**Background**

Makers of mass spectrometers, leak detectors and small vacuum chambers need a compact turbomolecular vacuum pump. It hangs from the instrument by its inlet, works with a small oil-free diaphragm pump, and often runs for months without a stop. We expect to build 2,000 a year.

**Goals**

- Pump at least 200 L/s of nitrogen, rated at the open inlet flange.
- Reach 1e-7 mbar at the inlet after baking, with the backing pump holding 5 mbar.
- Let no oil reach the chamber.
- Keep out dropped objects larger than 3 mm; whatever does this must come out for washing.
- Run 18 months between small services and three years between large ones. Both must be possible from below with the pump left on the chamber.

**Constraints**

- Inlet: ISO-K100, 130 mm outside, 12 mm thick, 102 mm opening, with a claw groove.
- Backing connection: KF25, usable on either of two adjacent sides. The hose may pull sideways with 50 N.
- Separate G1/8 connections for venting and for dry purge gas.
- Supply: 24 V DC, 150 W, limited to 7 A by the instrument. Power, start, at-speed signal and RS-485 share one 15-way D-subminiature connector, 0.8 m away.
- Size: within 200 x 200 mm and 280 mm high over all fittings, without the supply cable. Mass: 7 kg at most.
- Room air up to 35 °C; no cooling water. The inlet flange may be baked at 90 °C.
- The running pump must survive knocks of 5 g.

We are a precision machine shop with turning, milling, grinding, sheet-metal work, balancing and clean assembly. Outside firms offer casting, forging, moulding, stamping, extrusion, heat treatment, coating, printed parts and electronics assembly, and we buy catalogue parts freely.

---

**What 5 mbar at the outlet demands**

The pump has to hold 1e-7 mbar against 5 mbar, so it needs a nitrogen compression of at least 5 / 1e-7 = 5e7. Blade rows alone don't get there. They work best while gas molecules fly freely and give out above roughly 0.2 mbar, and a diaphragm pump doesn't go that low. I need blades for speed and a drag section below them for backing pressure.

I first consider a threaded sleeve for the drag section. In the 28.5 mm of height I can spare, a thread at 15 degrees gives 28.5 / sin 15 = 110 mm of channel, or 220 mm using both sides of the sleeve. Flat discs use the wide barrel better. Four discs, 110 mm across and 2.5 mm thick, run above, between and below three fixed plates with spirals in both faces. Each spiral runs about 75 mm across its plate, so six faces in series give about 450 mm. The grooves are 8 mm wide and 1.4 mm deep, and the running gap is 0.5 mm. I estimate that this holds 9.8 mbar with 0.2 mbar under the blades, at about 77 W of gas friction. That has to be tested.

**Speed at the blades**

The tips are 107 mm across. At 60,000 rpm they move at π x 0.107 x 1000 = 336 m/s, about 0.7 of nitrogen's mean molecular speed of 475 m/s. At 45,000 rpm the ratio would drop to 0.53, and both speed and compression with it.

The first row is open between 50 and 107 mm, or 70 cm². At 11.8 L/s per cm² that admits 830 L/s, so 200 L/s needs a capture of 0.24. I estimate 0.295, or 245 L/s. The top row has 17 blades at 40 degrees, 10 mm high; the next has 27 at 32 degrees; four compression rows have 35 each at 25 degrees. Blades are 0.8 mm thick and end in 0.4 mm lands. Knife edges would roughly double the blades' compression by my estimate, but they can't be milled and handled reliably. I accept the loss.

The rotor is one piece of 7075-T6, turned and then milled on five axes. A plain 110 mm disc at this speed sees about 0.825 x 2,810 x 346² = 277 MPa at its bore. The shrink fit on the shaft adds to that, so the rotor needs an overspeed test. For months of running at up to 120 °C, the combined stress must also be worked out against the alloy's creep and fatigue strength. Warming by 95 K grows the tip radius by 0.12 mm, and the surrounding rings leave 0.5 mm.

**Getting stators between the rows**

Rotor rows stacked on a shaft would allow whole stator rings, but every joint could shift the balance. I keep the rotor whole and split the stators. Six rows make twelve halves, slid in from the sides. At 24,000 halves a year progressive dies suit them: 0.76 mm 5052 sheet, slotted and with all the vanes of a half bent to one angle. Turned spacer rings clamp their rims and centre each other.

The drag plates are split too, milled from 6061 and held to the base by four M3 screws, so an inrush of air can't lift them. The envelope presses a face O-ring onto the top of the stack. This clamps the stack and blocks the leak path behind the rings.

**Keeping oil away from the inlet**

Two ball bearings, one at each end, would put a lubricant beside the chamber. Two below the rotor would leave it overhanging on a thin shaft. Full magnetic levitation needs sensors and control on at least one axis. I put one oiled ball bearing at the bottom and passive magnets at the top.

Four rings in the rotor surround four on a fixed post, with a 0.5 mm gap. The fixed stack sits 0.25 mm low. At an estimated 225 N/mm that pulls the rotor up against its ball bearing with about 55 N. A nut on the post, reached through the inlet, sets this offset.

The ball bearing is a bought 8 x 22 x 7 hybrid rated for 90,000 rpm in oil. Its mount floats on three rubber rings with 0.15 mm of travel to its stops. A dry bearing at the top clears the shaft tip by 0.15 mm. If both ends reach their limits in opposite directions, the rotor's top moves 0.15 + 24 x 0.3 / 107 = 0.22 mm, and the warm, spinning tips have 0.33 mm left. But base, spider and inlet spacer can each sit 0.05 mm off centre in the envelope, which makes up to 0.34 mm. The tips could then touch: before release these three need closer fits, or the spacers a wider bore.

Oil comes from felts in a cartridge below. A wick wipes a conical nut on the shaft, and rotation drives the film up the cone into the bearing. No shaft leaves the vacuum, so all seals are static. Apart from the inlet's, the sealing O-rings are 2 mm cords in 1.5 mm glands, squeezed by a quarter.

**Housing, heat and current**

Base and envelope are 6061, turned from billet and thick tube and then milled. Castings would save chips but risk pores through vacuum walls. The base has two identical M24 x 1.5 seats on adjacent sides. The stainless KF25 port goes in one and a plug in the other.

The back half of the base is cut away for the drive. Its case is die-cast A380, because fins, bosses and hollow would be slow to mill; it has 1.5 degrees of draft outside and a 2.5 mm floor. The motor is a bought 110 W frameless set, which draws 110 / 24 = 4.6 A. Three core pairs in the supply cable share that current.

A 92 mm fan in a folded steel bracket blows over slots in the base and fins on the case. At 87 m³/h in free flow, 113 W warms the air by about 4 K.

**Building it**

Motor stator, feedthrough, ports and lower bearing go into the base first. The rotor is heated to 170 °C, which opens its 12 mm bore by 0.042 mm. The shaft, 0.05 mm oversize, goes in from liquid nitrogen, which supplies the rest. The magnets are shrunk in and the rotor is balanced.

Then the rotor is lowered in and its feed nut tightened. Drag plates, vent ring, stator halves and spacers follow upward, then the spider with the fixed magnets, then the envelope. Oil cartridge, drive and cooler go on from below; the inlet screen and centring ring follow.

**Against the brief**

- 200 L/s at the open flange: to be tested; estimated 245. The screen cuts this to about 205.
- 1e-7 mbar against 5 mbar: to be tested. I estimate a compression of 1e9 against the 5e7 needed.
- No oil at the inlet: to be tested with a gas analyser.
- 3 mm objects: met for anything thicker than the mesh openings, which are 2.4 mm across corners; a thin pin could still pass endwise. The screen unsnaps for washing.
- Services after 18 months and three years: to be tested; I estimate two years for the oil and four for the bearing.
- Service from below: to be tested. The cooler comes off, then the cartridge, feed nut, retaining nut and bearing, all with the pump in place. But once the feed nut is off, the magnets lift the discs 0.5 mm onto the drag plates, which must not mark them; the contact pressure under the magnets' pull is still to be worked out.
- Inlet, backing, vent and purge connections: met, with an inlet 130 mm outside, 12 mm thick and 102 mm open, its claw groove, two G1/8 threads, and KF25 on either side.
- 50 N on the hose: met, 50 N x 26 mm / 512 mm³ = 2.5 MPa in the port's thinnest wall, against about 205 MPa at yield.
- Supply: met at rated power, 113 W of the 150 W with the fan, which leaves 37 W for the drive's losses; the current during run-up is to be tested. It takes 24 V only. Any fuse on the board lies behind the cable, so the cable depends on the instrument's 7 A limit.
- Connector: met, on 1 m of cable for the 0.8 m.
- Size: met, about 173 x 152 x 254 mm of the 200 x 200 x 280 mm, with port, knobs, the cooler's cable loop and centring ring.
- Mass: met as drawn, 6.1 kg of 7 kg; to be weighed again with the stronger wall that a burst rotor calls for.
- 35 °C air and 90 °C bake: to be tested. The rotor must stay below 120 °C, and it sheds heat poorly in vacuum.
- 5 g knocks: to be tested, once the blade tips have the added clearance.
- 2,000 a year: the processes suit it; not costed.

One open point is a burst rotor. The discs alone store about 8 kJ, and I haven't shown that the envelope contains them. Before release it needs a stronger wall, sized for the energy of the whole rotor and within the 0.9 kg still free. A rotor burst at full speed must then leave every piece inside and the pump on its flange. The model doesn't have this stronger wall yet.

design.py (build123d, millimetres) builds the pieces and their assembly, and ends with product, the parts list, where each made piece names the folder of its shop programs. Its other words: bodies: what moves as one, the first standing still; joins: how the copies of a body hold; joints: a tree, each at 0 in the pose drawn; holds_by: the pair that keeps a setting, or hand, or load; stops: copies that meet at the end of a range; order: each copy with the way it comes from, and how far; show: about six seconds of the product at work; comes_out: pulls right out; in_place: wound, tied or threaded where it sits; yearly: how many are made in a year; spec: the ratings, loads, sizes and flows of such a product; harnesses: wires and cables with their ends, holds and runs, cut to length; fills: oil, gas, sand, potting or vacuum in a vessel, not drawn; tolerances: datums, sizes and fits that matter, by piece. Part 1 of 2:

FILE: design.py
"""Compound turbomolecular pump of the 240 L/s class, 60,000 rpm, with built-in drive and air cooler.

Six blade stages and six spiral drag stages; the rotor turns clockwise seen from the inlet,
on a magnet bearing above and a wick-oiled ball bearing in rubber dampers below. Blade tips run at 336 m/s.
Nitrogen: about 245 L/s at the open flange, where such pumps are rated, and 205 through the screen.
It stands on its cooler for storage; at work it hangs by the inlet, with the fan's grille free.
"""
import math

from build123d import *


# Round sizes are diameters; heights count from the joint between base and envelope.
JOINT = 118  # above the floor
BARREL, FLATS, EDGE, BREAK = 160, 145, 0.6, 0.3
PLAY, RING_PLAY, NIP = 0.04, 0.1, 0.01  # of a close spigot; of an easy one; of a bearing in its seat
CORD, GLAND_DEEP, GLAND_WIDE = 2, 1.5, 2.65  # static O-rings, squeezed by a quarter

# Envelope
TOP, FLARE_TOP, NECK_TOP, SHOULDER, BARREL_TOP, CONE = 129, 112.5, 104, 70, 52, 30
NECK, NECK_FILLET = 121, 1.5
FLANGE, FLANGE_T, INLET = 130, 12, 102  # ISO-K100
CLAW_IN, CLAW_OUT, CLAW_DEEP, RIM_GROOVE = 115, 125, 2, 3  # ISO-K100
BARREL_BORE, NECK_BORE = 134, 114
SCREEN_Z, SCREEN_GROOVE, SCREEN_SLOT = 123, 103.6, 0.5
BOLT_CIRCLE, BOLT_ROOM, BOLT_SEAT, BOLT_TAP = 147, 16, -16, 17
VENT_ANGLE, VENT_Z, PURGE_ANGLE, PURGE_Z, SEAL_FACE = 45, 45, 60, -19, 79.3
GAS_THREAD, GAS_PITCH, GAS_SEAT, GAS_NECK, GAS_RELIEF, GAS_LONG, GAS_TAP = 9.73, 0.907, 14, 8.4, 2, 12, 14.5  # G1/8

# Base
BOTTOM, LEDGE, CORE_END, CORE, STEP_Y = -61, -24, -42, 66, 8
NOTCH, NOTCH_R, LUG_WIDE, LUG_FROM, LUG_END = 47.5, 10, 19, 61, -30
SLOT_WIDE, SLOT_FIRST, SLOT_PITCH, SLOTS, SLOT_DEEP = 3.5, 11, 6.5, 5, {1: 18, -1: 13.5}
CARTRIDGE_ROOM = 2 * (SLOT_FIRST + (SLOTS - 1) * SLOT_PITCH - SLOT_WIDE / 2 - 1)  # 1 short of the outer slots
SPIGOT, SPIGOT_GLAND, DRAG_ROOM = 8, 2.5, 118
PORT_SEAT, PORT_DEEP, PORT_THREAD, PORT_PITCH, PORT_LONG, PORT_GLAND = 28, 7, 24, 1.5, 24, -5.5
PORT_TAP, PORT_DRILL, DUCT = 27, 42, 18
SPARE_Z, OUTLET_Y, OUTLET_Z, ADAPTER_CIRCLE = -27.5, -17, -23.5, 43
DUCTS = [(35, OUTLET_Y), (0, -35)]  # down from the drag stages to both ports
EARTH_Y, EARTH_Z, REAR_HOLE_Z, SMALL_TAP = 22, -9, -13.5, 10
MOTOR, MOTOR_Z, MOTOR_LONG, MOTOR_FLOOR = 46, -16, 20, -17.5
PURGE_DUCT, PURGE_DEEP = 5.5, SEAL_FACE - 20  # into the motor space
FEEDTHROUGH, WELL_Z, WELL_LONG, WELL_WIDE, CHANNEL_Z, CHANNEL_WIDE = (0, 46), -18, 26, 16.5, -6, 10.5
STUD, STUD_HOLE, STUD_LONG, PIN_CIRCLE, PIN_TOP = 10, 10.2, 12, 5.2, 7  # M10 x 1 feedthrough
PIN_ANGLES, MOTOR_PLUG, MOTOR_PLUG_H = (210, 150, 90, 30, -30), 12, 6  # the sixth place is blind and keys the plug

# Lower bearing and oil cartridge
BEARING_BORE, BEARING, BEARING_H, BEARING_Z, INNER_RING, OUTER_RING = 8, 22, 7, -29, 12, 18
FLOAT, DAMPER = 0.15, 1.6  # the mount's way to its stops; the gland of its three rubber rings
MOUNT_NECK, MOUNT_ROOT, MOUNT_BODY, MOUNT_H = 25, 27, 4.7, 9
MOUNT, MOUNT_Z = MOUNT_ROOT + 2 * DAMPER, BEARING_Z - FLOAT  # its bore in the base
MOUNT_STOP = BEARING_Z + MOUNT_H + FLOAT
RETAINER, RETAINER_Z, RETAINER_PINS = 40, -36, 33
CARTRIDGE, CARTRIDGE_T, CARTRIDGE_CIRCLE, CARTRIDGE_SEAT = 41, 4, 54, 46.2
OIL_ROOM, OIL_FLOOR, FELT_T, WICK_T = 32, -54, 5, 3
OIL_NUT, OIL_NUT_TIP, OIL_NUT_LONG, OIL_LIP, OIL_HEX, OIL_HEX_H = 14, 9.5, 20, 1, 8, 4
SHAFT_THREAD, THREAD_END, PILOT_LONG, TAIL, TAIL_HEX = 6, -43, 3, 4.7, 4

# Rotor and stack
TIP, GAP, BLADE_T, BLADE_LAND = 107, 1, 0.8, 0.4
INLET_ROW = dict(high=10, root=50, angle=40, count=17)
UPPER_ROW = dict(high=5, root=56, angle=32, count=27)
LOWER_ROW = dict(high=3, root=66, angle=25, count=35)
UPPER_STATOR = dict(high=5.5, root=56, angle=38, count=32)
LOWER_STATOR = dict(high=3, root=66, angle=32, count=48)
LOWER = 4  # compression stages
STAGES = LOWER * [(LOWER_STATOR, LOWER_ROW)] + [(UPPER_STATOR, UPPER_ROW), (UPPER_STATOR, INLET_ROW)]
STACK_Z = [44 + sum(s["high"] + r["high"] + 2 * GAP for s, r in STAGES[:n]) for n in range(len(STAGES) + 1)]
ROTOR_TOP = STACK_Z[-1] - GAP
STATOR_T, STATOR_RING, SPOKE, VANE_END, VANE_SLOT, VANE_BEND = 0.76, 2, 1.5, 52.5, 0.8, 0.8
SPACER_BORE, REGISTER, REGISTER_H, SKIRT = 108, 111, 1.5, 1.3
DISC, DISC_T, DISC_PITCH, DISCS, DRAG_HUB = 110, 2.5, 9.5, 4, 44
ROTOR_Z, VENT_RING_Z = SPIGOT - DISC_T / 2, SPIGOT + (DISCS - 1) * DISC_PITCH
DRAG, DRAG_T, DRAG_BORE, SPIRALS, SPIRAL_WIDE, SPIRAL_DEEP = 133.2, 6, 54, 6, 8, 1.4
DRAG_CIRCLE, DRAG_HOLE, DRAG_TAP, VENT_HOLE = 125, 3.4, 8, 6.2
SHAFT, SHRINK, GUIDE, MOTOR_SEAT, COLLAR, COLLAR_Z, GRIP_END = 12, 0.05, 11.98, 11, 16, 3, 36
SHAFT_END, JOURNAL_END = BEARING_Z - OIL_NUT_LONG - OIL_HEX_H, BEARING_Z - PILOT_LONG
RECESS, RECESS_Z, HUB_THREAD, HUB_THREAD_END, RUN_OUT, TOUCH, TOUCH_END = 28, 68, 10, 75, 2, 5.7, 84

# Magnet bearing and spider
MAGNET, MAGNET_SHRINK, MAGNET_Z, MAGNET_H, MAGNETS, MAGNET_OFFSET = 34, 0.12, 84, 3.5, 4, 0.25  # like poles meet, alike in both stacks
POST, POST_END, POST_THREAD, SPIDER_TOP, SPIDER_T, SPIDER_LIP = 17, 77, 20, 121, 2, 109
ARM, ARMS, ARM_BLEND = 7, 3, 45
STACK_STOP = STACK_Z[-1] + SPIDER_T + GLAND_DEEP  # a face O-ring here clamps the stack and seals the gap behind it
SAFETY, SAFETY_H, SAFETY_Z, SAFETY_GROOVE = 13, 3.5, 79.5, 13.6
ADJUSTER, ADJUSTER_H, ADJUSTER_PINS, ADJUSTER_HOLES, PIN_HOLE = 32, 7, 27, 12, 2.5
NOSE, NOSE_H, ADJUSTER_THREAD_H, ADJUSTER_TRAVEL = 24, 2, 5.5, 1
INNER_Z = MAGNET_Z - MAGNET_OFFSET  # the offset draws the rotor up against its ball bearing with 55 N
ADJUSTER_Z, WAVE_H, SHIM_T, CLIP_T, CLIP_SLOT, CLIP_GROOVE = INNER_Z + MAGNETS * MAGNET_H, 2.6, 1, 1, 1.1, 16.2
CLIP_Z, POST_THREAD_Z = INNER_Z - WAVE_H - SHIM_T - CLIP_T, ADJUSTER_Z + ADJUSTER_TRAVEL
WAVE_T, BITE = 0.72, 0.2  # two wave springs lie in one another, drawn so far into what they press on

# Fittings
KF, KF_RIM, KF_RECESS, KF_DEEP, KF_BACK = 40, 3, 26.2, 2.5, 15  # KF25
STUB, STUB_BORE, HOOK_HOLE, HOOK_Z, HOOK_DEEP = 16, 18, 5, 5, 2
PLUG_PINS, PLUG_PIN_DEEP = 15, 3
VENT_HEAD, PURGE_HEAD, HEAD_H, BLEED = 20, 17, 8, 1  # the knurled heads are drawn plain
SCREEN_T, MESH, MESH_PITCH, MESH_FIELD = 0.3, 2.1, 2.5, 94

# Drive
CASE_FLOOR, CASE_WALL, CASE_GAP, FIN, DRAFT = -53.5, 2.5, 1, 2.5, 1.5
FOOT, FOOT_Y, FOOT_TAP = 17.5, 62.5, 12
CASE_SCREWS = [(-63, 28), (63, 28)]
BOARD_Z, BOARD_T, BOARD_TAP, BOARD_SCREWS = -41, 1.6, 8, [(-48, 20), (48, 20), (-20, 60)]
CABLE_HOLE, PHASE_PADS = (-20, 47), [(-8, 53.5), (8, 53.5), (24, 53.5)]
SENSOR_PADS, PAD_PITCH, HEADER = (35, 26.5), 3.6, (-50.5, 42.5)  # the supply cable's header is under the board
BOARD_INSET, TIE_ANGLE, TIE_BAR, TIE_SLOT = 5, 59, 3, (3.5, 2)  # the motor lead is tied to the board's edge
TIE_R = BARREL / 2 - FIN - BOARD_INSET - TIE_BAR / 2
FAN_SOCKET, SOCKET_H, FAN_PLUG, FAN_PLUG_H, FAN_ENTRY, POLE_PITCH = (-41, 29), 9.2, (10.4, 7), 9, 7, 3.5
CASE_HOLES = [(CASE_SCREWS, 4.5), ([CABLE_HOLE], STUD_HOLE)]
RIB_AT, RIB_H, PEG_AT, PEG_H = (-22.5, 60.5), 7, (-15, 65), 4
SUMP, SUMP_DEEP = Rot(Z=127) * Pos(65, 0), 6

# Cooler
SHEET, BEND_R, BRACKET, BRACKET_Z, FLOOR_BEND = 1.52, 1.5, 94, 2.2, 89
BRACKET_H = JOINT + BOTTOM - BRACKET_Z
SIDE_WALL, END_WALL, WALL_FOOT, WALL_TOP, WALL_R = 102, 93, 4, BRACKET_H - 0.5, 3
TAB, TAB_END, TAB_R, RELIEF = 32, 71, 12, 2
GRILLE, GRILLE_WIDE = (22, 28.5, 35, 41), 4.5
BUSH_Y, BUSH_H, BUSH_HOLE, BUSH_FLATS, BUSH_HEAD, BUSH_TAIL = 35, 46, 8, 7.3, 4.8, 7.2
FAN, FAN_T, FAN_PITCH, FAN_FLANGE, FAN_BORE, FAN_HUB = 92, 25, 82.5, 4, 88.2, 37

# Wiring
CABLE, FAN_CABLE, TWIST_TIE, TWIST_TIE_WIDE, TWIST_TIE_TAIL = 7, 3.8, 1.2, 2.5, 22
ELBOW_BACK, ELBOW_NOSE, ELBOW_WIDE, ELBOW_H, ELBOW_BEND, CORES, CABLE_NUT_H = 6.5, 24, 12, 7.4, 5, 5.5, 3
ELBOW_STUD = CASE_WALL + CABLE_NUT_H + 0.5
P_CLIP, P_CLIP_T, P_CLIP_WIDE, P_CLIP_ARM = 3, 1.2, 10, 9.5

PITCH = {3: 0.5, 4: 0.7, 5: 0.8, 6: 1, 8: 1.25}
M4_BUTTON = (7.6, 2.2, 2.5, True)  # ISO 7380 head
UP = (Align.CENTER, Align.CENTER, Align.MIN)


def polar(r, angle):
    return r * math.cos(math.radians(angle)), r * math.sin(math.radians(angle))


def wall(angle, z, r=FLATS / 2, aside=0):
    """A plane on the pump's side, looking outward."""
    return Plane(Vector(*polar(r, angle), z) + polar(aside, angle + 90), polar(1, angle + 90), polar(1, angle))


SPARE, OUTLET = wall(-90, SPARE_Z), wall(0, OUTLET_Z, aside=OUTLET_Y)
EARTH, REAR_HOLE = wall(0, EARTH_Z, aside=EARTH_Y), wall(90, REAR_HOLE_Z)
VENT, PURGE = wall(VENT_ANGLE, VENT_Z, SEAL_FACE), wall(PURGE_ANGLE, PURGE_Z, SEAL_FACE)
WELL = Plane((*FEEDTHROUGH, WELL_Z))
HOOK_HOLES = [wall(angle, HOOK_Z, PORT_SEAT / 2) for angle in (0, 180)]  # a hook spanner tightens the backing port


def below(z, x=0, y=0):
    """A place on an underside, looking down."""
    return Location((x, y, z), (180, 0, 0))


def section(*corners):
    """Half section of a turned piece from its corners: (diameter, height) or (diameter, height, chamfer)."""
    points = [Vector(c[0] / 2, c[1]) for c in corners]
    outline = []
    for before, p, after, corner in zip(points[-1:] + points, points, points[1:] + points[:1], corners):
        outline += [p + (q - p).normalized() * corner[2] for q in (before, after)] if corner[2:] else [p]
    with BuildSketch(Plane.XZ) as half:
        Polygon(*outline, align=None)
    return half.sketch.face()


def gland(d, z, play=PLAY):
    """Corners of an O-ring groove in a spigot that enters a bore of d."""
    root = d - 2 * GLAND_DEEP
    return (d - play, z), (root, z), (root, z + GLAND_WIDE), (d - play, z + GLAND_WIDE)


def drill_depth(d, deep):
    return deep + 2 * PITCH[d]


def hexagon(across, z=0):
    with BuildSketch(Plane.XY.offset(z)) as flats:
        RegularPolygon(across / 2, 6, major_radius=False)
    return flats.sketch.face()


def barrel_outline(inset=0):
    with BuildSketch() as outline:
        Circle(BARREL / 2 - inset)
        Rectangle(FLATS - 2 * inset, FLATS - 2 * inset, mode=Mode.INTERSECT)
    return outline.sketch


# ---------------------------------------------------------------- housing
def envelope_section():
    cone_top = BARREL - 2 * (SHOULDER - BARREL_TOP) * math.tan(math.radians(CONE))
    back = TOP - FLANGE_T
    half = section(
        (BARREL_BORE, 0, 1), (BARREL, 0), (BARREL, BARREL_TOP), (cone_top, SHOULDER), (NECK, SHOULDER),
        (NECK, NECK_TOP), (CLAW_IN, FLARE_TOP), (CLAW_IN, back + CLAW_DEEP), (CLAW_OUT, back + CLAW_DEEP),
        (CLAW_OUT, back, BREAK), (FLANGE, back, BREAK), (FLANGE, TOP, 0.5), (INLET, TOP, 0.3),
        (INLET, SCREEN_Z + SCREEN_SLOT), (SCREEN_GROOVE, SCREEN_Z + SCREEN_SLOT), (SCREEN_GROOVE, SCREEN_Z),
        (INLET, SCREEN_Z), (INLET, STACK_STOP), (NECK_BORE, STACK_STOP), (NECK_BORE, 62), (BARREL_BORE, BARREL_TOP))
    return half.fillet_2d(NECK_FILLET, half.vertices().sort_by_distance((NECK / 2, 0, SHOULDER))[:1])


def make_envelope():
    with BuildPart() as envelope:
        revolve(envelope_section())
        Box(FLATS, FLATS, 2 * TOP, mode=Mode.INTERSECT)
        split(bisect_by=VENT, keep=Keep.BOTTOM)
        chamfer(faces().sort_by(Axis.Z)[0].outer_wire().edges(), EDGE)
        with Locations((0, 0, TOP - FLANGE_T / 2)):
            Torus(FLANGE / 2, RIM_GROOVE / 2, mode=Mode.SUBTRACT)
        chamfer(edges(Select.LAST).filter_by(Plane.XY), BREAK)
        with Locations(below(0)), PolarLocations(BOLT_CIRCLE / 2, 4, 45):
            Hole(4, BOLT_TAP)
        with Locations(VENT):
            CounterBoreHole(GAS_THREAD / 2, GAS_SEAT / 2, GLAND_DEEP, 16)
    return envelope.part


def base_section():
    seat, spigot = MOUNT_Z + MOUNT_BODY + 2 * DAMPER, BARREL_BORE - RING_PLAY
    return section(
        (CARTRIDGE_ROOM, BOTTOM), (BARREL, BOTTOM), (BARREL, 0), (spigot, 0), *gland(BARREL_BORE, SPIGOT_GLAND, RING_PLAY),
        (spigot, SPIGOT, 0.5), (DRAG_ROOM, SPIGOT, BREAK), (DRAG_ROOM, 0), (MOTOR + PLAY, 0, 0.5), (MOTOR + PLAY, MOTOR_Z),
        (MOTOR - 3, MOTOR_Z), (MOTOR - 3, MOTOR_FLOOR), (16, MOTOR_FLOOR), (16, MOUNT_STOP), (MOUNT_NECK + 0.6, MOUNT_STOP),
        (MOUNT_NECK + 0.6, seat), (MOUNT, seat), (MOUNT, MOUNT_Z, 0.5), (RETAINER + 0.4, MOUNT_Z),
        (RETAINER + 0.4, MOUNT_Z - RUN_OUT), (RETAINER, MOUNT_Z - RUN_OUT), (RETAINER, RETAINER_Z), (CARTRIDGE, RETAINER_Z),
        (CARTRIDGE, CORE_END + GLAND_DEEP), (CARTRIDGE_SEAT, CORE_END + GLAND_DEEP), (CARTRIDGE_SEAT, CORE_END), (CARTRIDGE_ROOM, CORE_END))


def lug_outline(room=0):
    """The lug that carries the purge port down into the drive case's notch."""
    with BuildSketch() as lug:
        with Locations(Rot(Z=PURGE_ANGLE) * Pos(BARREL / 2, 0)):
            RectangleRounded(BARREL - 2 * (LUG_FROM - room), LUG_WIDE + 2 * room, 2)
    return lug.sketch


def drive_bay():
    """The back half of the base, which gives way to the drive."""
    with BuildSketch() as bay:
        with Locations((0, STEP_Y)):
            Rectangle(BARREL + 40, BARREL / 2 + 15, align=(Align.CENTER, Align.MIN))
        Circle(CORE / 2, mode=Mode.SUBTRACT)
        fillet(vertices().sort_by_distance((0, 0, 0))[:2], NOTCH_R)
    return bay.sketch


def bolt_notches():
    with BuildSketch() as notches:
        with Locations(*[(side * (NOTCH + 20), -NOTCH - 20) for side in (-1, 1)]):
            RectangleRounded(40, 40, NOTCH_R)
    return notches.sketch


def feedthrough_well():  # its flanks keep the feedthrough from turning
    with BuildSketch(WELL) as floor:
        SlotOverall(WELL_LONG, WELL_WIDE)
    return floor.sketch.face()


def lead_channel():  # from the motor to the well
    with BuildSketch(Plane.XY.offset(CHANNEL_Z)) as floor:
        SlotCenterPoint((0, 32), FEEDTHROUGH, CHANNEL_WIDE)
    return floor.sketch.face()


def handled_edges(base):
    """The base's square edges that a hand meets: underside, lug, slot mouths, the step and its ledge."""
    flats = ShapeList(base.faces().sort_by(axis)[end] for axis in (Axis.X, Axis.Y) for end in (0, -1))
    outer = base.edges().filter_by(lambda e: math.hypot(e.center().X, e.center().Y) > FLATS / 2 - EDGE)
    undersides = base.edges().filter_by(lambda e: round(e.center().Z, 2) in (BOTTOM, LUG_END))
    rim = outer.filter_by(lambda e: round(e.center().Z, 2) == LEDGE and e.length > LUG_WIDE)
    slot_mouths = outer.filter_by(Axis.Z).filter_by_position(Axis.Z, BOTTOM, BOTTOM + SLOT_DEEP[-1])
    return list({*undersides, *rim, *slot_mouths, *flats.edges().filter_by_position(Axis.Z, BOTTOM, LUG_END)})


def make_base():
    with BuildPart() as base:
        revolve(base_section())
        Box(FLATS, FLATS, BARREL, mode=Mode.INTERSECT)
        chamfer(edges().filter_by_position(Axis.Z, 0, 0).filter_by(lambda e: (e @ 0).length > FLATS / 2), EDGE)
        with BuildSketch(Plane.XY.offset(LEDGE)):
            add([drive_bay(), bolt_notches()])
            add(lug_outline(), mode=Mode.SUBTRACT)
        extrude(amount=BOTTOM - LEDGE, mode=Mode.SUBTRACT)
        extrude(Pos(Z=LUG_END) * drive_bay(), BOTTOM - LUG_END, mode=Mode.SUBTRACT)
        for side, deep in SLOT_DEEP.items():
            with Locations(*[(side * (SLOT_FIRST + n * SLOT_PITCH), 0, BOTTOM) for n in range(SLOTS)]):
                Box(SLOT_WIDE, BARREL, deep, align=UP, mode=Mode.SUBTRACT)
        with Locations(below(BOTTOM)), PolarLocations(BOLT_CIRCLE / 2, 4, 45):
            CounterBoreHole(4.5, BOLT_ROOM / 2, BOLT_SEAT - BOTTOM)
        chamfer(handled_edges(base.part), BREAK)
        with Locations(SPARE, OUTLET):
            CounterBoreHole(PORT_THREAD / 2, PORT_SEAT / 2, PORT_DEEP, PORT_TAP)
            Hole((PORT_THREAD - PORT_PITCH) / 2, PORT_DRILL)
            CounterSinkHole(PORT_SEAT / 2, PORT_SEAT / 2 + 0.5, 1, 90)
        with Locations((0, 0, SPIGOT)), PolarLocations(DRAG_CIRCLE / 2, 4, 45):
            Hole(1.5, DRAG_TAP)
        with Locations(*DUCTS):
            Hole(DUCT / 2, -OUTLET_Z)
        with Locations(SPARE), PolarLocations(ADAPTER_CIRCLE / 2, 2, 45):
            CounterSinkHole(2.5, 3, SMALL_TAP, 90)
        with Locations(EARTH, REAR_HOLE, *[below(LEDGE, *at) for at in CASE_SCREWS]):
            Hole(2, SMALL_TAP + 3)
        with Locations(below(CORE_END)), PolarLocations(CARTRIDGE_CIRCLE / 2, 4, 45):
            Hole(2, SMALL_TAP)
        with Locations(below(BOTTOM, 0, -FOOT_Y)):
            Hole(4, FOOT_TAP)
        with Locations(PURGE):
            CounterBoreHole(GAS_THREAD / 2, GAS_SEAT / 2, GLAND_DEEP, GAS_TAP)
            Cylinder(PURGE_HEAD / 2 + 0.5, 2, align=UP, mode=Mode.SUBTRACT)
            Hole(PURGE_DUCT / 2, PURGE_DEEP)
        extrude(feedthrough_well(), -WELL_Z, mode=Mode.SUBTRACT)
        extrude(lead_channel(), -CHANNEL_Z, mode=Mode.SUBTRACT)
        with Locations(WELL):
            CounterBoreHole(STUD_HOLE / 2, STUD / 2 + GLAND_WIDE, GLAND_DEEP, WELL_Z - LEDGE)
    return base.part


def port_shank():
    """Corners that backing port and plug share: thread, relief and sealed spigot."""
    neck, relief = PORT_THREAD - 2.4, -PORT_DEEP - 3
    return ((PORT_THREAD, -PORT_LONG, 1), (PORT_THREAD, relief), (neck, relief), (neck, -PORT_DEEP),
            (PORT_SEAT - PLAY, -PORT_DEEP, 0.3), *gland(PORT_SEAT, PORT_GLAND))


def backing_port_section():
    tube = PORT_SEAT - PLAY
    back = STUB - KF_RIM - (KF - tube) / 2 * math.tan(math.radians(KF_BACK))
    return section((STUB_BORE, -PORT_LONG), *port_shank(), (tube, back), (KF, STUB - KF_RIM), (KF, STUB, 0.2),
                   (KF_RECESS, STUB, 0.2), (KF_RECESS, STUB - KF_DEEP), (STUB_BORE, STUB - KF_DEEP, 2))


def make_backing_port():
    with BuildPart() as port:
        revolve(backing_port_section())
        with Locations(*HOOK_HOLES):
            Hole(HOOK_HOLE / 2, HOOK_DEEP)
    return port.part


def port_plug_section():
    return section((0, -PORT_LONG), *port_shank(), (PORT_SEAT - PLAY, 0, 0.4), (0, 0))


def make_port_plug():
    with BuildPart() as plug:
        revolve(port_plug_section())
        with PolarLocations(PLUG_PINS / 2, 2):
            Hole(PIN_HOLE / 2, PLUG_PIN_DEEP)
    return plug.part


def gas_screw_section(head):
    return section((0, -GAS_LONG), (GAS_THREAD, -GAS_LONG, 0.7), (GAS_THREAD, -GAS_RELIEF), (GAS_NECK, -GAS_RELIEF),
                   (GAS_NECK, 0), (head, 0, 0.5), (head, HEAD_H, 1), (0, HEAD_H))


def make_vent_screw():
    with BuildPart() as screw:
        revolve(gas_screw_section(VENT_HEAD))
        with Locations((0, 0, HEAD_H)):
            Hole(6, 1)
        with Locations(below(-GAS_LONG)):  # air passes once the head lifts off its O-ring
            Hole(BLEED / 2 + 0.5, GAS_LONG)
        with Locations(wall(0, -GAS_RELIEF / 2, GAS_NECK / 2)):
            Hole(BLEED / 2, GAS_NECK / 2)
    return screw.part


def make_purge_plug():
    with BuildPart() as plug:
        revolve(gas_screw_section(PURGE_HEAD))
    return plug.part


def screen_outline():
    with BuildSketch() as outline:
        Circle(INLET / 2 - 0.2)
        with PolarLocations(SCREEN_GROOVE / 2 - 4.2, 3):  # tabs that spring into the inlet's groove
            Circle(4)
    return outline.sketch


def mesh_places():
    across = round(INLET / MESH_PITCH) + 6
    return [at for at in HexLocations(MESH_PITCH / 2, across, across) if at.position.length < MESH_FIELD / 2]


def make_inlet_screen():
    cell = hexagon(MESH).wire()
    mesh = Face(screen_outline().wire(), [at * cell for at in mesh_places()])
    with BuildPart() as screen:
        extrude(mesh, SCREEN_T, (0, 0, 1), clean=False)
    return screen.part


# ---------------------------------------------------------------- rotor and stack
def blade_row(tip, high, root, angle, count):
    """Flat blades whose upper edges lead when the row turns clockwise; both edges end in a land."""
    slope, wide = math.tan(math.radians(angle)), BLADE_T / 2 / math.sin(math.radians(angle))
    lean = high / 2 / slope
    with BuildPart() as blade:
        with BuildSketch(Plane.YZ.offset(root / 2 - 2)):
            Polygon((lean - wide, 0), (lean + wide, 0), (wide - lean, high), (-lean - wide, high), align=None)
            Rectangle(2 * (lean + wide - BLADE_LAND / slope), 2 * high, mode=Mode.INTERSECT)
        extrude(amount=tip / 2)
        Cylinder(tip / 2, 4 * high, rotation=(0, 0, 180), mode=Mode.INTERSECT)
    return [blade.part.rotate(Axis.Z, 360 / count * (n + 0.5)) for n in range(count)]


def hub_inside(stator):
    return stator["root"] - 2 * (STATOR_RING + GAP)


def rotor_section(tip=None):
    """The hub; with a tip diameter, the turned blank whose rows are still solid."""
    corners = [(SHAFT, ROTOR_Z)]
    for z in (ROTOR_Z + n * DISC_PITCH for n in range(DISCS - 1)):
        corners += [(DISC, z), (DISC, z + DISC_T), (DRAG_HUB, z + DISC_T), (DRAG_HUB, z + DISC_PITCH)]
    top = VENT_RING_Z + DISC_T / 2
    corners += [(DISC, top - DISC_T), (DISC, top)]
    for z, (stator, row) in zip(STACK_Z, STAGES):
        hub, low = hub_inside(stator), z + stator["high"] + GAP
        corners += [(hub, top), (hub, low), (tip or row["root"], low), (tip or row["root"], low + row["high"])]
        top = low + row["high"]
    seat = MAGNET - MAGNET_SHRINK
    return section(*corners, (seat, top, 0.5), (seat, MAGNET_Z), (RECESS, MAGNET_Z), (RECESS, RECESS_Z), (SHAFT, RECESS_Z))


def make_rotor():
    with BuildPart() as rotor:
        revolve(rotor_section())
        add([Pos(Z=z + stator["high"] + GAP) * blade
             for z, (stator, row) in zip(STACK_Z, STAGES) for blade in blade_row(TIP, **row)])
    return rotor.part


def stator_outline(row):
    with BuildSketch() as half:
        Circle(REGISTER / 2 - 0.1)
        Circle(row["root"] / 2 - STATOR_RING, mode=Mode.SUBTRACT)
        split(bisect_by=Plane.ZX.offset(PLAY))
        fillet(vertices(), 0.5)
    return half.sketch


def vane_window(row, inset=0):
    """The opening beside the spoke that lies along x; inset by the slot, the flat vane."""
    slope, edge = math.tan(2 * math.pi / row["count"]), SPOKE / 2
    inner, outer = row["root"] / 2 + inset, VANE_END - inset
    with BuildSketch() as window:
        Polygon((inner, edge), (outer, edge), *[(x, x * slope - edge - inset) for x in (outer, inner)], align=None)
    return window.sketch


def make_stator(row):
    """A half ring of sheet whose vanes are bent up against the rotor's direction."""
    flat, angle = vane_window(row, VANE_SLOT), row["angle"]
    root = Plane.ZX.offset((SPOKE + VANE_SLOT) / 2)
    hinge = Axis(root.origin + (0, 0, STATOR_T + VANE_BEND), (1, 0, 0))
    allowance = math.radians(angle) * (VANE_BEND + 0.4 * STATOR_T)
    with BuildPart() as leaf:
        extrude(Pos(Y=-allowance) * flat, STATOR_T)
        split(bisect_by=root)
    with BuildPart() as vane:
        extrude(flat, STATOR_T)
        split(bisect_by=root, keep=Keep.BOTTOM)
        revolve(faces().sort_by(Axis.Y)[-1], hinge, angle)
        add(leaf.part.rotate(hinge, angle))
    spokes = [Rot(Z=360 / row["count"] * n) for n in range(row["count"] // 2)]
    with BuildPart() as half:
        with BuildSketch():
            add(stator_outline(row))
            with Locations(*spokes):
                add(vane_window(row), mode=Mode.SUBTRACT)
        extrude(amount=STATOR_T)
        with Locations(*spokes):
            add(vane.part)
    return half.part


def make_upper_stator():
    return make_stator(UPPER_STATOR)


def make_lower_stator():
    return make_stator(LOWER_STATOR)


def spacer_section(stator, row):
    """It bears on a stator's rim; its skirt centres on the ring below without bottoming."""
    top, outside = stator["high"] + row["high"] + 2 * GAP, NECK_BORE - RING_PLAY
    return section((REGISTER, -SKIRT, 0.3), (outside, -SKIRT), (outside, top - REGISTER_H),
                   (REGISTER - RING_PLAY, top - REGISTER_H), (REGISTER - RING_PLAY, top, 0.2), (SPACER_BORE, top),
                   (SPACER_BORE, STATOR_T), (REGISTER, STATOR_T))


def make_spacer(stator, row):
    with BuildPart() as spacer:
        revolve(spacer_section(stator, row))
    return spacer.part


def make_inlet_spacer():
    return make_spacer(UPPER_STATOR, INLET_ROW)


def make_upper_spacer():
    return make_spacer(UPPER_STATOR, UPPER_ROW)


def make_lower_spacer():
    return make_spacer(LOWER_STATOR, LOWER_ROW)


def vent_ring_section():
    top, outside = STACK_Z[0] - VENT_RING_Z, BARREL_BORE - RING_PLAY
    return section((120, 0), (outside, 0), (outside, top - REGISTER_H, 0.5), (REGISTER - RING_PLAY, top - REGISTER_H),
                   (REGISTER - RING_PLAY, top, 0.2), (SPACER_BORE, top), (SPACER_BORE, 4), (120, 4))


def make_vent_ring():
    with BuildPart() as ring:
        revolve(vent_ring_section())
        with PolarLocations(DRAG_CIRCLE / 2, 4, 45):  # vent air passes over the drag screws' heads
            Hole(VENT_HOLE / 2)
    return ring.part


def drag_stator_section():
    rim, plate = DISC_PITCH / 2, DRAG_T / 2
    return section((DRAG_ROOM, -rim), (DRAG, -rim), (DRAG, rim), (DRAG_ROOM, rim),
                   (DRAG_ROOM, plate), (DRAG_BORE, plate), (DRAG_BORE, -plate), (DRAG_ROOM, -plate))


def spiral():
    """One drag channel: it pumps inward on the upper face and, turned over, outward on the lower."""
    with BuildSketch() as channel:
        SlotArc(Edge.make_three_point_arc(polar(53, 0), polar(40, -55), polar(21, -130)), SPIRAL_WIDE)
    return channel.sketch


def make_drag_stator():
    channel = spiral()
    with BuildPart() as half:
        revolve(drag_stator_section())
        with BuildSketch(Pos(Z=DRAG_T / 2), below(-DRAG_T / 2)), PolarLocations(0, SPIRALS):
            add(channel)
        extrude(amount=-SPIRAL_DEEP, mode=Mode.SUBTRACT)
        with PolarLocations(DRAG_CIRCLE / 2, 4, 45):
            Hole(DRAG_HOLE / 2)
        split(bisect_by=Plane.ZX)
    return half.part


def shaft_section(stock=0):
    """With stock, the shaft as turned, before its seats are ground."""
    journal, seat, grip, guide, touch = (d + stock for d in (BEARING_BORE, MOTOR_SEAT - PLAY, SHAFT + SHRINK, GUIDE, TOUCH))
    shoulder, low, high = BEARING_Z + BEARING_H - stock / 2, JOURNAL_END - RUN_OUT, RECESS_Z - 1 - RUN_OUT
    return section(
        (0, SHAFT_END), (TAIL, SHAFT_END), (TAIL, THREAD_END), (SHAFT_THREAD, THREAD_END + 0.65), (SHAFT_THREAD, low),
        (SHAFT_THREAD - 1.4, low), (SHAFT_THREAD - 1.4, JOURNAL_END), (journal, JOURNAL_END, 0.3 + stock / 2), (journal, shoulder),
        (seat, shoulder), (seat, COLLAR_Z), (COLLAR, COLLAR_Z), (COLLAR, ROTOR_Z), (grip, ROTOR_Z), (grip, GRIP_END),
        (guide, GRIP_END + 1), (guide, high, 0.5 + stock / 2), (HUB_THREAD - 1.4, high), (HUB_THREAD - 1.4, high + RUN_OUT),
        (HUB_THREAD, high + RUN_OUT), (HUB_THREAD, HUB_THREAD_END, 0.7), (touch, HUB_THREAD_END),
        (touch, TOUCH_END, 0.5 + stock / 2), (0, TOUCH_END))


def make_shaft():
    with BuildPart() as shaft:
        revolve(shaft_section())
        with BuildSketch(Plane.XY.offset(SHAFT_END)):  # the tail is held while the oil feed nut is turned
            Circle(TAIL)
            add(hexagon(TAIL_HEX), mode=Mode.SUBTRACT)
        extrude(amount=OIL_HEX_H, mode=Mode.SUBTRACT)
        with Locations(Pos(Z=SHAFT_END), below(TOUCH_END)):  # grinding centres
            Cone(1, 0, 1.7, align=UP, mode=Mode.SUBTRACT)
    return shaft.part


# ---------------------------------------------------------------- bearings and oil feed
def spider_section():
    z, rim, lip = STACK_Z[-1], NECK_BORE - RING_PLAY, STACK_STOP - 0.3
    seat, groove = SAFETY - NIP, SAFETY_Z - CLIP_SLOT
    return section(
        (seat, POST_END, 0.3), (POST - PLAY, POST_END, 0.4), (POST - PLAY, CLIP_Z), (CLIP_GROOVE, CLIP_Z),
        (CLIP_GROOVE, CLIP_Z + CLIP_SLOT), (POST - PLAY, CLIP_Z + CLIP_SLOT), (POST - PLAY, POST_THREAD_Z),
        (POST_THREAD, POST_THREAD_Z, 0.4), (POST_THREAD, z), (rim, z), (rim, z + SPIDER_T, 0.3), (SPIDER_LIP, z + SPIDER_T),
        (SPIDER_LIP, lip), (INLET - 0.2, lip), (INLET - 0.2, SPIDER_TOP, 0.5), (4, SPIDER_TOP), (4, TOUCH_END + 2),
        (11, TOUCH_END + 2), (11, SAFETY_Z + SAFETY_H), (seat, SAFETY_Z + SAFETY_H), (seat, SAFETY_Z),
        (SAFETY_GROOVE, SAFETY_Z), (SAFETY_GROOVE, groove), (seat, groove))


def spider_windows():
    with BuildSketch() as windows:
        Circle(TIP / 2)
        with PolarLocations(TIP / 2, ARMS):
            Rectangle(TIP, ARM, mode=Mode.SUBTRACT)
        fillet(vertices().sort_by_distance((0, 0, 0))[:ARMS], ARM_BLEND)
        fillet([v for v in vertices() if Vector(v).length > INLET / 2], 5.5)
    return windows.sketch


def make_spider():
    with BuildPart() as spider:
        revolve(spider_section())
        extrude(Pos(Z=STACK_Z[-1]) * spider_windows(), SPIDER_TOP - STACK_Z[-1], mode=Mode.SUBTRACT)
    return spider.part


def adjuster_nut_section():
    """Its nose bears on the fixed magnets only; its counterbore passes over the end of the post's thread."""
    free = POST_THREAD + 0.4
    return section((POST_THREAD, 0), (NOSE, 0, 0.2), (NOSE, NOSE_H), (ADJUSTER, NOSE_H, 0.3), (ADJUSTER, ADJUSTER_H, 0.3),
                   (free, ADJUSTER_H), (free, ADJUSTER_THREAD_H), (POST_THREAD, ADJUSTER_THREAD_H))


def make_adjuster_nut():  # a pin spanner reaches it between the spider's arms
    with BuildPart() as nut:
        revolve(adjuster_nut_section())
        with PolarLocations(ADJUSTER_PINS / 2, ADJUSTER_HOLES):
            Hole(PIN_HOLE / 2)
    return nut.part


def bearing_mount_section():
    """The lip over the bearing takes the preload. Turned over, the long neck holds retaining nut and cartridge off their seats."""
    body, low = MOUNT - 2 * FLOAT, DAMPER - FLOAT
    high, groove = low + MOUNT_BODY, low + (MOUNT_BODY - GLAND_WIDE) / 2
    return section((BEARING - NIP, 0, 0.3), (MOUNT_NECK, 0, 0.2), (MOUNT_NECK, low), (body, low), (body, groove), (MOUNT_ROOT, groove),
                   (MOUNT_ROOT, groove + GLAND_WIDE), (body, groove + GLAND_WIDE), (body, high), (MOUNT_NECK, high),
                   (MOUNT_NECK, MOUNT_H, 0.5), (OUTER_RING, MOUNT_H), (OUTER_RING, BEARING_H), (BEARING - NIP, BEARING_H))


def make_bearing_mount():  # it floats on three rubber rings, which damp the rotor
    with BuildPart() as mount:
        revolve(bearing_mount_section())
    return mount.part


def retaining_nut_section():
    top = MOUNT_Z - RETAINER_Z
    return section((OUTER_RING, 0), (RETAINER, 0, 0.7), (RETAINER, top, 0.7), (OUTER_RING, top))


def make_retaining_nut():  # it seats on the base, clear of the mount
    with BuildPart() as nut:
        revolve(retaining_nut_section())
        with PolarLocations(RETAINER_PINS / 2, 4):
            Hole(PIN_HOLE / 2)
    return nut.part


def oil_feed_nut_section():
    """It centres on the shaft's journal; its cone widens to a lip inside the bearing, where the oil flies off."""
    end, pilot, deep, cup = -OIL_NUT_LONG, BEARING_BORE + 0.01, -PILOT_LONG - 0.5, INNER_RING + 0.3
    return section((SHAFT_THREAD, end), (OIL_NUT_TIP, end), (OIL_NUT_TIP, end + OIL_HEX_H), (OIL_NUT, OIL_LIP), (cup, OIL_LIP),
                   (cup, 0), (pilot, 0, 0.2), (pilot, deep), (SHAFT_THREAD, deep))


def make_oil_feed_nut():
    with BuildPart() as nut:
        revolve(oil_feed_nut_section())
        with BuildSketch(Plane.XY.offset(-OIL_NUT_LONG)):
            Circle(OIL_NUT / 2)
            add(hexagon(OIL_HEX), mode=Mode.SUBTRACT)
        extrude(amount=OIL_HEX_H, mode=Mode.SUBTRACT)
    return nut.part


def oil_cartridge_section():
    floor, spigot = OIL_FLOOR - CORE_END, CARTRIDGE - RING_PLAY
    return section((0, floor - 3), (38, floor - 3, 1), (38, -CARTRIDGE_T), (62, -CARTRIDGE_T, 0.5), (62, 0),
                   (spigot, 0), (spigot, 5.5, 0.5), (OIL_ROOM, 5.5, 0.5),
                   (OIL_ROOM, floor), (0, floor))


def make_oil_cartridge():  # sealed on its face, so it drops out with its screws
    with BuildPart() as cartridge:
        revolve(oil_cartridge_section())
        with PolarLocations(CARTRIDGE_CIRCLE / 2, 4, 45):
            Hole(2.25)
    return cartridge.part


def make_oil_felt():  # soaked with oil before the cartridge goes in
    return make_ring(16, OIL_ROOM, FELT_T)


def make_wick():  # two fingers wipe the oil feed nut's cone
    with BuildPart() as wick:
        with BuildSketch():
            Circle(OIL_ROOM / 2 + 0.25)  # a push fit in the cartridge
            Circle(9, mode=Mode.SUBTRACT)
            with PolarLocations(7.2, 2):
                Rectangle(6, 3)
            fillet(vertices().sort_by_distance((0, 0, 0))[:8], 0.6)
        extrude(amount=WICK_T)
    return wick.part


# ---------------------------------------------------------------- drive
def case_outline(inset=0):
    with BuildSketch() as outline:
        add(barrel_outline(FIN + inset))
        with Locations((0, STEP_Y + CASE_GAP + inset)):
            Rectangle(BARREL, BARREL, align=(Align.CENTER, Align.MAX), mode=Mode.SUBTRACT)
        Circle(CORE / 2 + CASE_GAP + inset, mode=Mode.SUBTRACT)
        corners = vertices().sort_by_distance((0, 0, 0))
        fillet(corners[:2], NOTCH_R - inset)
        fillet(vertices().sort_by_distance((0, 0, 0))[4:], 6.5 - inset)
    return outline.sketch


def case_fins():
    """(place, width) of each fin, round the back and both ends."""
    fins = [(Pos(0, FLATS / 2) * Rot(Z=90), 16)]
    for side in (-1, 1):
        fins += [(Pos(side * x, FLATS / 2) * Rot(Z=90), 5) for x in (14.5, 24)]
        fins += [(Rot(Z=90 + side * (25.5 + 6.5 * n)) * Pos(BARREL / 2 - 0.3, 0), 4.5) for n in range(7)]
        fins += [(Pos(side * FLATS / 2, y) * Rot(Z=90 - side * 90), 4.5) for y in (18, 26)]
    return fins


def case_hollow():
    floor, rim = CASE_FLOOR + CASE_WALL, Plane.XY.offset(LEDGE)
    with BuildPart() as hollow:
        extrude(rim * case_outline(CASE_WALL), floor - LEDGE, taper=DRAFT + 0.5)
        fillet(edges().group_by(Axis.Z)[0], 1)
        with BuildSketch(Plane.XY.offset(floor)), Locations(SUMP):
            RectangleRounded(14, 19, 4)
        extrude(amount=-SUMP_DEEP, taper=10)
        with BuildSketch(Pos(*FAN_SOCKET, floor)):  # window for the fan's plug
            RectangleRounded(FAN_PLUG[0] + 2, FAN_PLUG[1] + 2, 1)
        extrude(amount=-CASE_WALL, taper=6)
        extrude(rim * lug_outline(CASE_GAP), LUG_END - LEDGE - CASE_GAP, taper=3)
        with BuildSketch(Plane.XY.offset(floor)):  # screw bosses, tied to the end walls
            for x, y in CASE_SCREWS:
                SlotCenterPoint((math.copysign(FLATS / 2, x), y), (x, y), 10)
        extrude(amount=LEDGE - floor, taper=DRAFT + 0.5, mode=Mode.SUBTRACT)
        with Locations(*[(*at, floor) for at in BOARD_SCREWS]):
            Cone(3.7, 3.1, BOARD_Z - floor, align=UP, mode=Mode.SUBTRACT)
        with Locations((0, FOOT_Y, floor)):
            Cone(7, 6.5, 7.5, align=UP, mode=Mode.SUBTRACT)
    return hollow.part


def case_casting():
    deep, rim = LEDGE - CASE_FLOOR, Plane.XY.offset(LEDGE)
    with BuildPart() as case:
        extrude(rim * case_outline(), -deep, taper=DRAFT)
        with BuildSketch(rim):
            for place, wide in case_fins():
                with Locations(place):
                    RectangleRounded(FIN + 2, wide, 1.2, align=(Align.MAX, Align.CENTER))
        extrude(amount=-deep, taper=DRAFT)
        with BuildSketch(Plane.XY.offset(CASE_FLOOR)), Locations(SUMP):
            RectangleRounded(19, 24, 6)
        extrude(amount=-SUMP_DEEP, taper=10)
        with BuildSketch(below(CASE_FLOOR, *RIB_AT)):  # it guards the cable's elbow and keeps it from turning
            SlotOverall(14, 3.4, rotation=90)
        extrude(amount=RIB_H, taper=3)
        fillet(edges().group_by(Axis.Z)[0], 1)
        with Locations(below(CASE_FLOOR, *PEG_AT)):
            Cone(2.6, 2.2, PEG_H, align=UP)
        add(case_hollow(), mode=Mode.SUBTRACT)
        with Locations((0, FOOT_Y, BOTTOM)):
            Cone(FOOT / 2 - 0.3, FOOT / 2, CASE_FLOOR - BOTTOM, align=UP)
            Cone(3.2, 2.6, drill_depth(8, FOOT_TAP), align=UP, mode=Mode.SUBTRACT)
    return case.part


def make_drive_case():
    with BuildPart() as case:
        add(case_casting())
        with Locations(below(BOTTOM, 0, FOOT_Y)):
            Hole(4, FOOT_TAP)
            Hole(3.4, drill_depth(8, FOOT_TAP))
        with Locations(*[(*at, BOARD_Z) for at in BOARD_SCREWS]):
            Hole(1.5, BOARD_TAP)
        for places, d in CASE_HOLES:
            with Locations(*places):
                Hole(d / 2, -BOTTOM)
    return case.part


def tie_slot():
    with BuildSketch() as slot:
        with Locations(polar(TIE_R - (TIE_BAR + TIE_SLOT[1]) / 2, TIE_ANGLE)):
            SlotOverall(*TIE_SLOT, rotation=TIE_ANGLE + 90)
    return slot.sketch


def make_drive_board():
    with BuildPart() as board:
        with BuildSketch():
            add(case_outline(BOARD_INSET))
            Rectangle(114, BARREL, mode=Mode.INTERSECT)
            with Locations(*BOARD_SCREWS):
                Circle(1.6, mode=Mode.SUBTRACT)
            add(tie_slot(), mode=Mode.SUBTRACT)
        extrude(amount=BOARD_T)
    return board.part


# ---------------------------------------------------------------- cooler
def grille():
    with BuildSketch() as slots:
        for r in GRILLE:
            web = math.degrees(4.5 / r)
            with PolarLocations(0, 4):
                SlotArc(Edge.make_circle(r, start_angle=web, end_angle=90 - web), GRILLE_WIDE)
    return slots.sketch


def bush_hole(room=0):  # its flats keep the cable from twisting
    with BuildSketch() as hole:
        Circle(BUSH_HOLE / 2 + room)
        Rectangle(2 * BUSH_HOLE, BUSH_FLATS + 2 * room, mode=Mode.INTERSECT)
    return hole.sketch

def make_fan_bracket():
    inside, outer_r = BRACKET / 2, BEND_R + SHEET
    with BuildPart() as bracket:
        with BuildSketch(Plane.XZ, Plane.YZ):
            RectangleRounded(BRACKET + 2 * SHEET, BRACKET, outer_r, align=(Align.CENTER, Align.MIN))
            offset(amount=-SHEET, mode=Mode.SUBTRACT)
            Rectangle(2 * BRACKET, 2 * WALL_FOOT, mode=Mode.INTERSECT)
        extrude(amount=FLOOR_BEND / 2, both=True)
        for start, wide in ((0, SIDE_WALL), (90, END_WALL)):
            with BuildSketch(*[wall(start + turn, WALL_FOOT, inside) for turn in (0, 180)]):
                Rectangle(wide, WALL_TOP - WALL_FOOT, align=(Align.CENTER, Align.MIN))
                fillet(vertices().group_by(Axis.Y)[-1], WALL_R)
            extrude(amount=SHEET)
        with Locations((0, 0, BRACKET_H)):
            Box(TAB + 2 * RELIEF, 2 * BRACKET, 2 * (outer_r + RELIEF), mode=Mode.SUBTRACT)
        with BuildPart() as tab:
            with BuildSketch(Plane.YZ), Locations((inside, BRACKET_H)):
                RectangleRounded(BRACKET, BRACKET, outer_r, align=(Align.MIN, Align.MAX))
                offset(amount=-SHEET, mode=Mode.SUBTRACT)
                Rectangle(TAB_END - inside, outer_r + RELIEF, align=(Align.MIN, Align.MAX), mode=Mode.INTERSECT)
            extrude(amount=TAB / 2, both=True)
            fillet(tab.edges().filter_by(Axis.Z).group_by(Axis.Y)[-1], TAB_R)
            mirror(about=Plane.XZ)
        extrude(grille(), SHEET, mode=Mode.SUBTRACT)
        with GridLocations(FAN_PITCH, FAN_PITCH, 2, 2):
            Hole(2.25, SHEET)
        with GridLocations(0, 2 * FOOT_Y, 1, 2):
            Hole(4.5)
        extrude(wall(180, BUSH_H, inside, -BUSH_Y) * bush_hole(), SHEET, mode=Mode.SUBTRACT)
    return bracket.part


# ---------------------------------------------------------------- bought parts
def make_ring(bore, outside, high):
    with BuildPart() as ring:
        Cylinder(outside / 2, high, align=UP)
        Hole(bore / 2)
    return ring.part


def make_race(bore, outside, high):
    """A bearing ring or magnet, its edges broken."""
    with BuildPart() as ring:
        add(make_ring(bore, outside, high))
        chamfer(edges().filter_by(GeomType.CIRCLE), 0.3)
    return ring.part


def make_outer_ring():  # balls and cage are drawn as a band on it
    with BuildPart() as ring:
        add(make_race(OUTER_RING, BEARING, BEARING_H))
        add(Pos(Z=1.5) * make_ring(INNER_RING + 0.1, OUTER_RING, BEARING_H - 3))
    return ring.part


def make_o_ring(bore, cord=CORD):  # drawn round, not squeezed
    with BuildPart() as ring:
        Torus((bore + cord) / 2, cord / 2)
    return ring.part


def make_screw(d, long, head, high, key, button=False):
    with BuildPart() as screw:
        Cylinder(head / 2, high, align=UP)
        fillet(edges().sort_by(Axis.Z)[-1], 0.85 * high if button else 0.1 * d)
        with Locations(below(0)):
            Cylinder(d / 2, long, align=UP)
        with BuildSketch(Plane.XY.offset(high)):
            RegularPolygon(key / 2, 6, major_radius=False)
        extrude(amount=-0.55 * high, mode=Mode.SUBTRACT)
    return screw.part


def make_fan_nut():
    with BuildPart() as nut:
        with BuildSketch():
            RegularPolygon(3.5, 6, major_radius=False)
            Circle(2, mode=Mode.SUBTRACT)
        extrude(amount=3.2)
        add(make_ring(4, 6.6, 5))
    return nut.part


def make_thin_nut(across=16, high=5):  # M10 x 1
    with BuildPart() as nut:
        revolve(section((STUD, 0), (across, 0), (across + 3, 1.2), (across + 3, high - 1.2), (across, high), (STUD, high)))
        extrude(hexagon(across), high, mode=Mode.INTERSECT)
    return nut.part


def make_wave_spring(bore, outside, t, high, waves):
    rise, steps = (high - t) / 2, 12 * waves
    rims = [Edge.make_spline([(*polar(d / 2, 360 * n / steps), rise + rise * math.cos(n * math.pi / 6))
                              for n in range(steps)], periodic=True) for d in (bore, outside)]
    with BuildPart() as spring:
        extrude(Face.make_surface_from_curves(*rims), t, (0, 0, 1))
    return spring.part


def make_circlip():
    with BuildPart() as clip:
        with BuildSketch():
            with Locations((0, 0.5)):
                Circle(10)
            with Locations((0, -8.8)):
                RectangleRounded(10, 4.6, 1.5)
                Rectangle(3.3, 6, mode=Mode.SUBTRACT)
                with GridLocations(6.7, 0, 2, 1):
                    Circle(0.85, mode=Mode.SUBTRACT)
            Circle(CLIP_GROOVE / 2, mode=Mode.SUBTRACT)
        extrude(amount=CLIP_T)
    return clip.part


def make_snap_ring():
    with BuildPart() as ring:
        add(make_ring(11, SAFETY_GROOVE, CLIP_T))
        with Locations((SAFETY / 2, 0)):
            Box(SAFETY / 2, 3, CLIP_T, align=UP, mode=Mode.SUBTRACT)
    return ring.part


def make_centring_ring():  # ISO100 ring
    with BuildPart() as ring:
        Cylinder(INLET / 2 - 0.15, 8)
        Cylinder(55, 3.9)
        Hole(49)
    return ring.part


def make_feedthrough():  # soldered to the motor's leads on the bench, then dropped into its well
    with BuildPart() as feedthrough:
        with BuildSketch():
            Circle(9.5)
            Rectangle(WELL_LONG, WELL_WIDE - 0.5, mode=Mode.INTERSECT)
        extrude(amount=4)
        with Locations(below(0)):
            Cylinder(STUD / 2, STUD_LONG, align=UP)
        with Locations(*[below(PIN_TOP, *polar(PIN_CIRCLE / 2, angle)) for angle in PIN_ANGLES]):
            Cylinder(0.65, PIN_TOP + STUD_LONG + 4.5, align=UP)
    return feedthrough.part


def make_motor_plug():
    with BuildPart() as plug:
        Cylinder(MOTOR_PLUG / 2, MOTOR_PLUG_H, align=UP)
        with Locations(*[polar(PIN_CIRCLE / 2, -angle) for angle in PIN_ANGLES]):
            Cylinder(0.64, 5, align=UP, mode=Mode.SUBTRACT)
    return plug.part


def make_fan_socket():
    with BuildPart() as socket:
        Box(7.2, 8.4, SOCKET_H, align=UP)
        with Locations(below(SOCKET_H)):
            Box(5.4 - PLAY, FAN_PLUG[1], 7, align=UP, mode=Mode.SUBTRACT)  # it grips the plug
    return socket.part


def make_fan_plug():
    with BuildPart() as plug:
        Box(*FAN_PLUG, FAN_PLUG_H, align=UP)
        chamfer(edges().group_by(Axis.Z)[-1], 0.6)
        with Locations(below(0)):
            Box(5.4, FAN_PLUG[1], 6.5, align=UP)
        with Locations(wall(180, FAN_ENTRY, FAN_PLUG[0] / 2)), GridLocations(POLE_PITCH, 0, 2, 1):
            Hole(1.2, 6)
    return plug.part


def make_cable_elbow():
    """The strain relief, moulded over the jacket's end and the cores; a nut holds its stud in the case's floor."""
    axis = -ELBOW_H / 2
    with BuildPart() as elbow:
        with BuildSketch(), Locations((-ELBOW_BACK, 0)):
            RectangleRounded(ELBOW_BACK + ELBOW_NOSE, ELBOW_WIDE, 2, align=(Align.MIN, Align.CENTER))
        extrude(amount=-ELBOW_H)
        Cylinder(STUD / 2, ELBOW_STUD, align=UP)
        with BuildSketch(wall(0, axis, ELBOW_BEND)):
            Circle(CABLE / 2)
        extrude(amount=ELBOW_NOSE, mode=Mode.SUBTRACT)
        with BuildLine(Plane.XZ):
            FilletPolyline((0, ELBOW_STUD), (0, axis), (ELBOW_NOSE, axis), radius=ELBOW_BEND)
        with BuildSketch(Plane.XY.offset(ELBOW_STUD)):
            Circle(CORES / 2)
        sweep(mode=Mode.SUBTRACT)
    return elbow.part


def make_bush():  # its halves close on the cable and snap into the wall; their ridges are left off
    barb = -SHEET - 0.2
    with BuildPart() as bush:
        revolve(section((0, -BUSH_TAIL), (BUSH_HOLE - 1.8, -BUSH_TAIL), (BUSH_HOLE + 1, barb), (BUSH_HOLE - 0.2, barb),
                        (BUSH_HOLE - 0.2, 0), (0, 0)))
        Box(2 * BUSH_HOLE, BUSH_FLATS - 0.2, 2 * BUSH_TAIL, mode=Mode.INTERSECT)
        extrude(bush_hole(1.4), BUSH_HEAD)
        fillet(edges().group_by(Axis.Z)[-1], 0.8)
        Hole(FAN_CABLE / 2)
    return bush.part


def make_p_clip():  # its screw stands at the origin
    outside = P_CLIP / 2 + P_CLIP_T
    with BuildPart() as clip:
        with BuildSketch(Plane.XZ):
            with Locations((P_CLIP_ARM, 0)):
                Rectangle(P_CLIP_ARM + P_CLIP_WIDE / 2, 2 * P_CLIP_T, align=(Align.MAX, Align.MIN))
            with Locations((P_CLIP_ARM, outside)):
                Circle(outside)
                Circle(P_CLIP / 2, mode=Mode.SUBTRACT)
        extrude(amount=P_CLIP_WIDE / 2, both=True)
        fillet(edges().filter_by(Axis.Z).group_by(Axis.X)[0], 4)
        Hole(2.2)
    return clip.part


def make_twist_tie():  # it bites into three turns of the stored cable; its twisted ends are one plain tail
    with BuildPart() as tie:
        with BuildSketch(Plane.YZ):
            with GridLocations(0, CABLE, 1, 3):
                Circle(CABLE / 2 + TWIST_TIE)
            fillet(vertices(), 3)
        extrude(amount=TWIST_TIE_WIDE / 2, both=True)
        fillet(edges().filter_by(Plane.YZ), 0.5)
        with Locations(Plane.XZ):
            Cylinder(0.8, TWIST_TIE_TAIL, align=UP)
        with Locations(Plane.YZ), GridLocations(0, CABLE, 1, 3):
            Hole(CABLE / 2 - BITE)
        Box(TWIST_TIE_WIDE, CABLE / 4, 2 * CABLE, mode=Mode.SUBTRACT)
    return tie.part
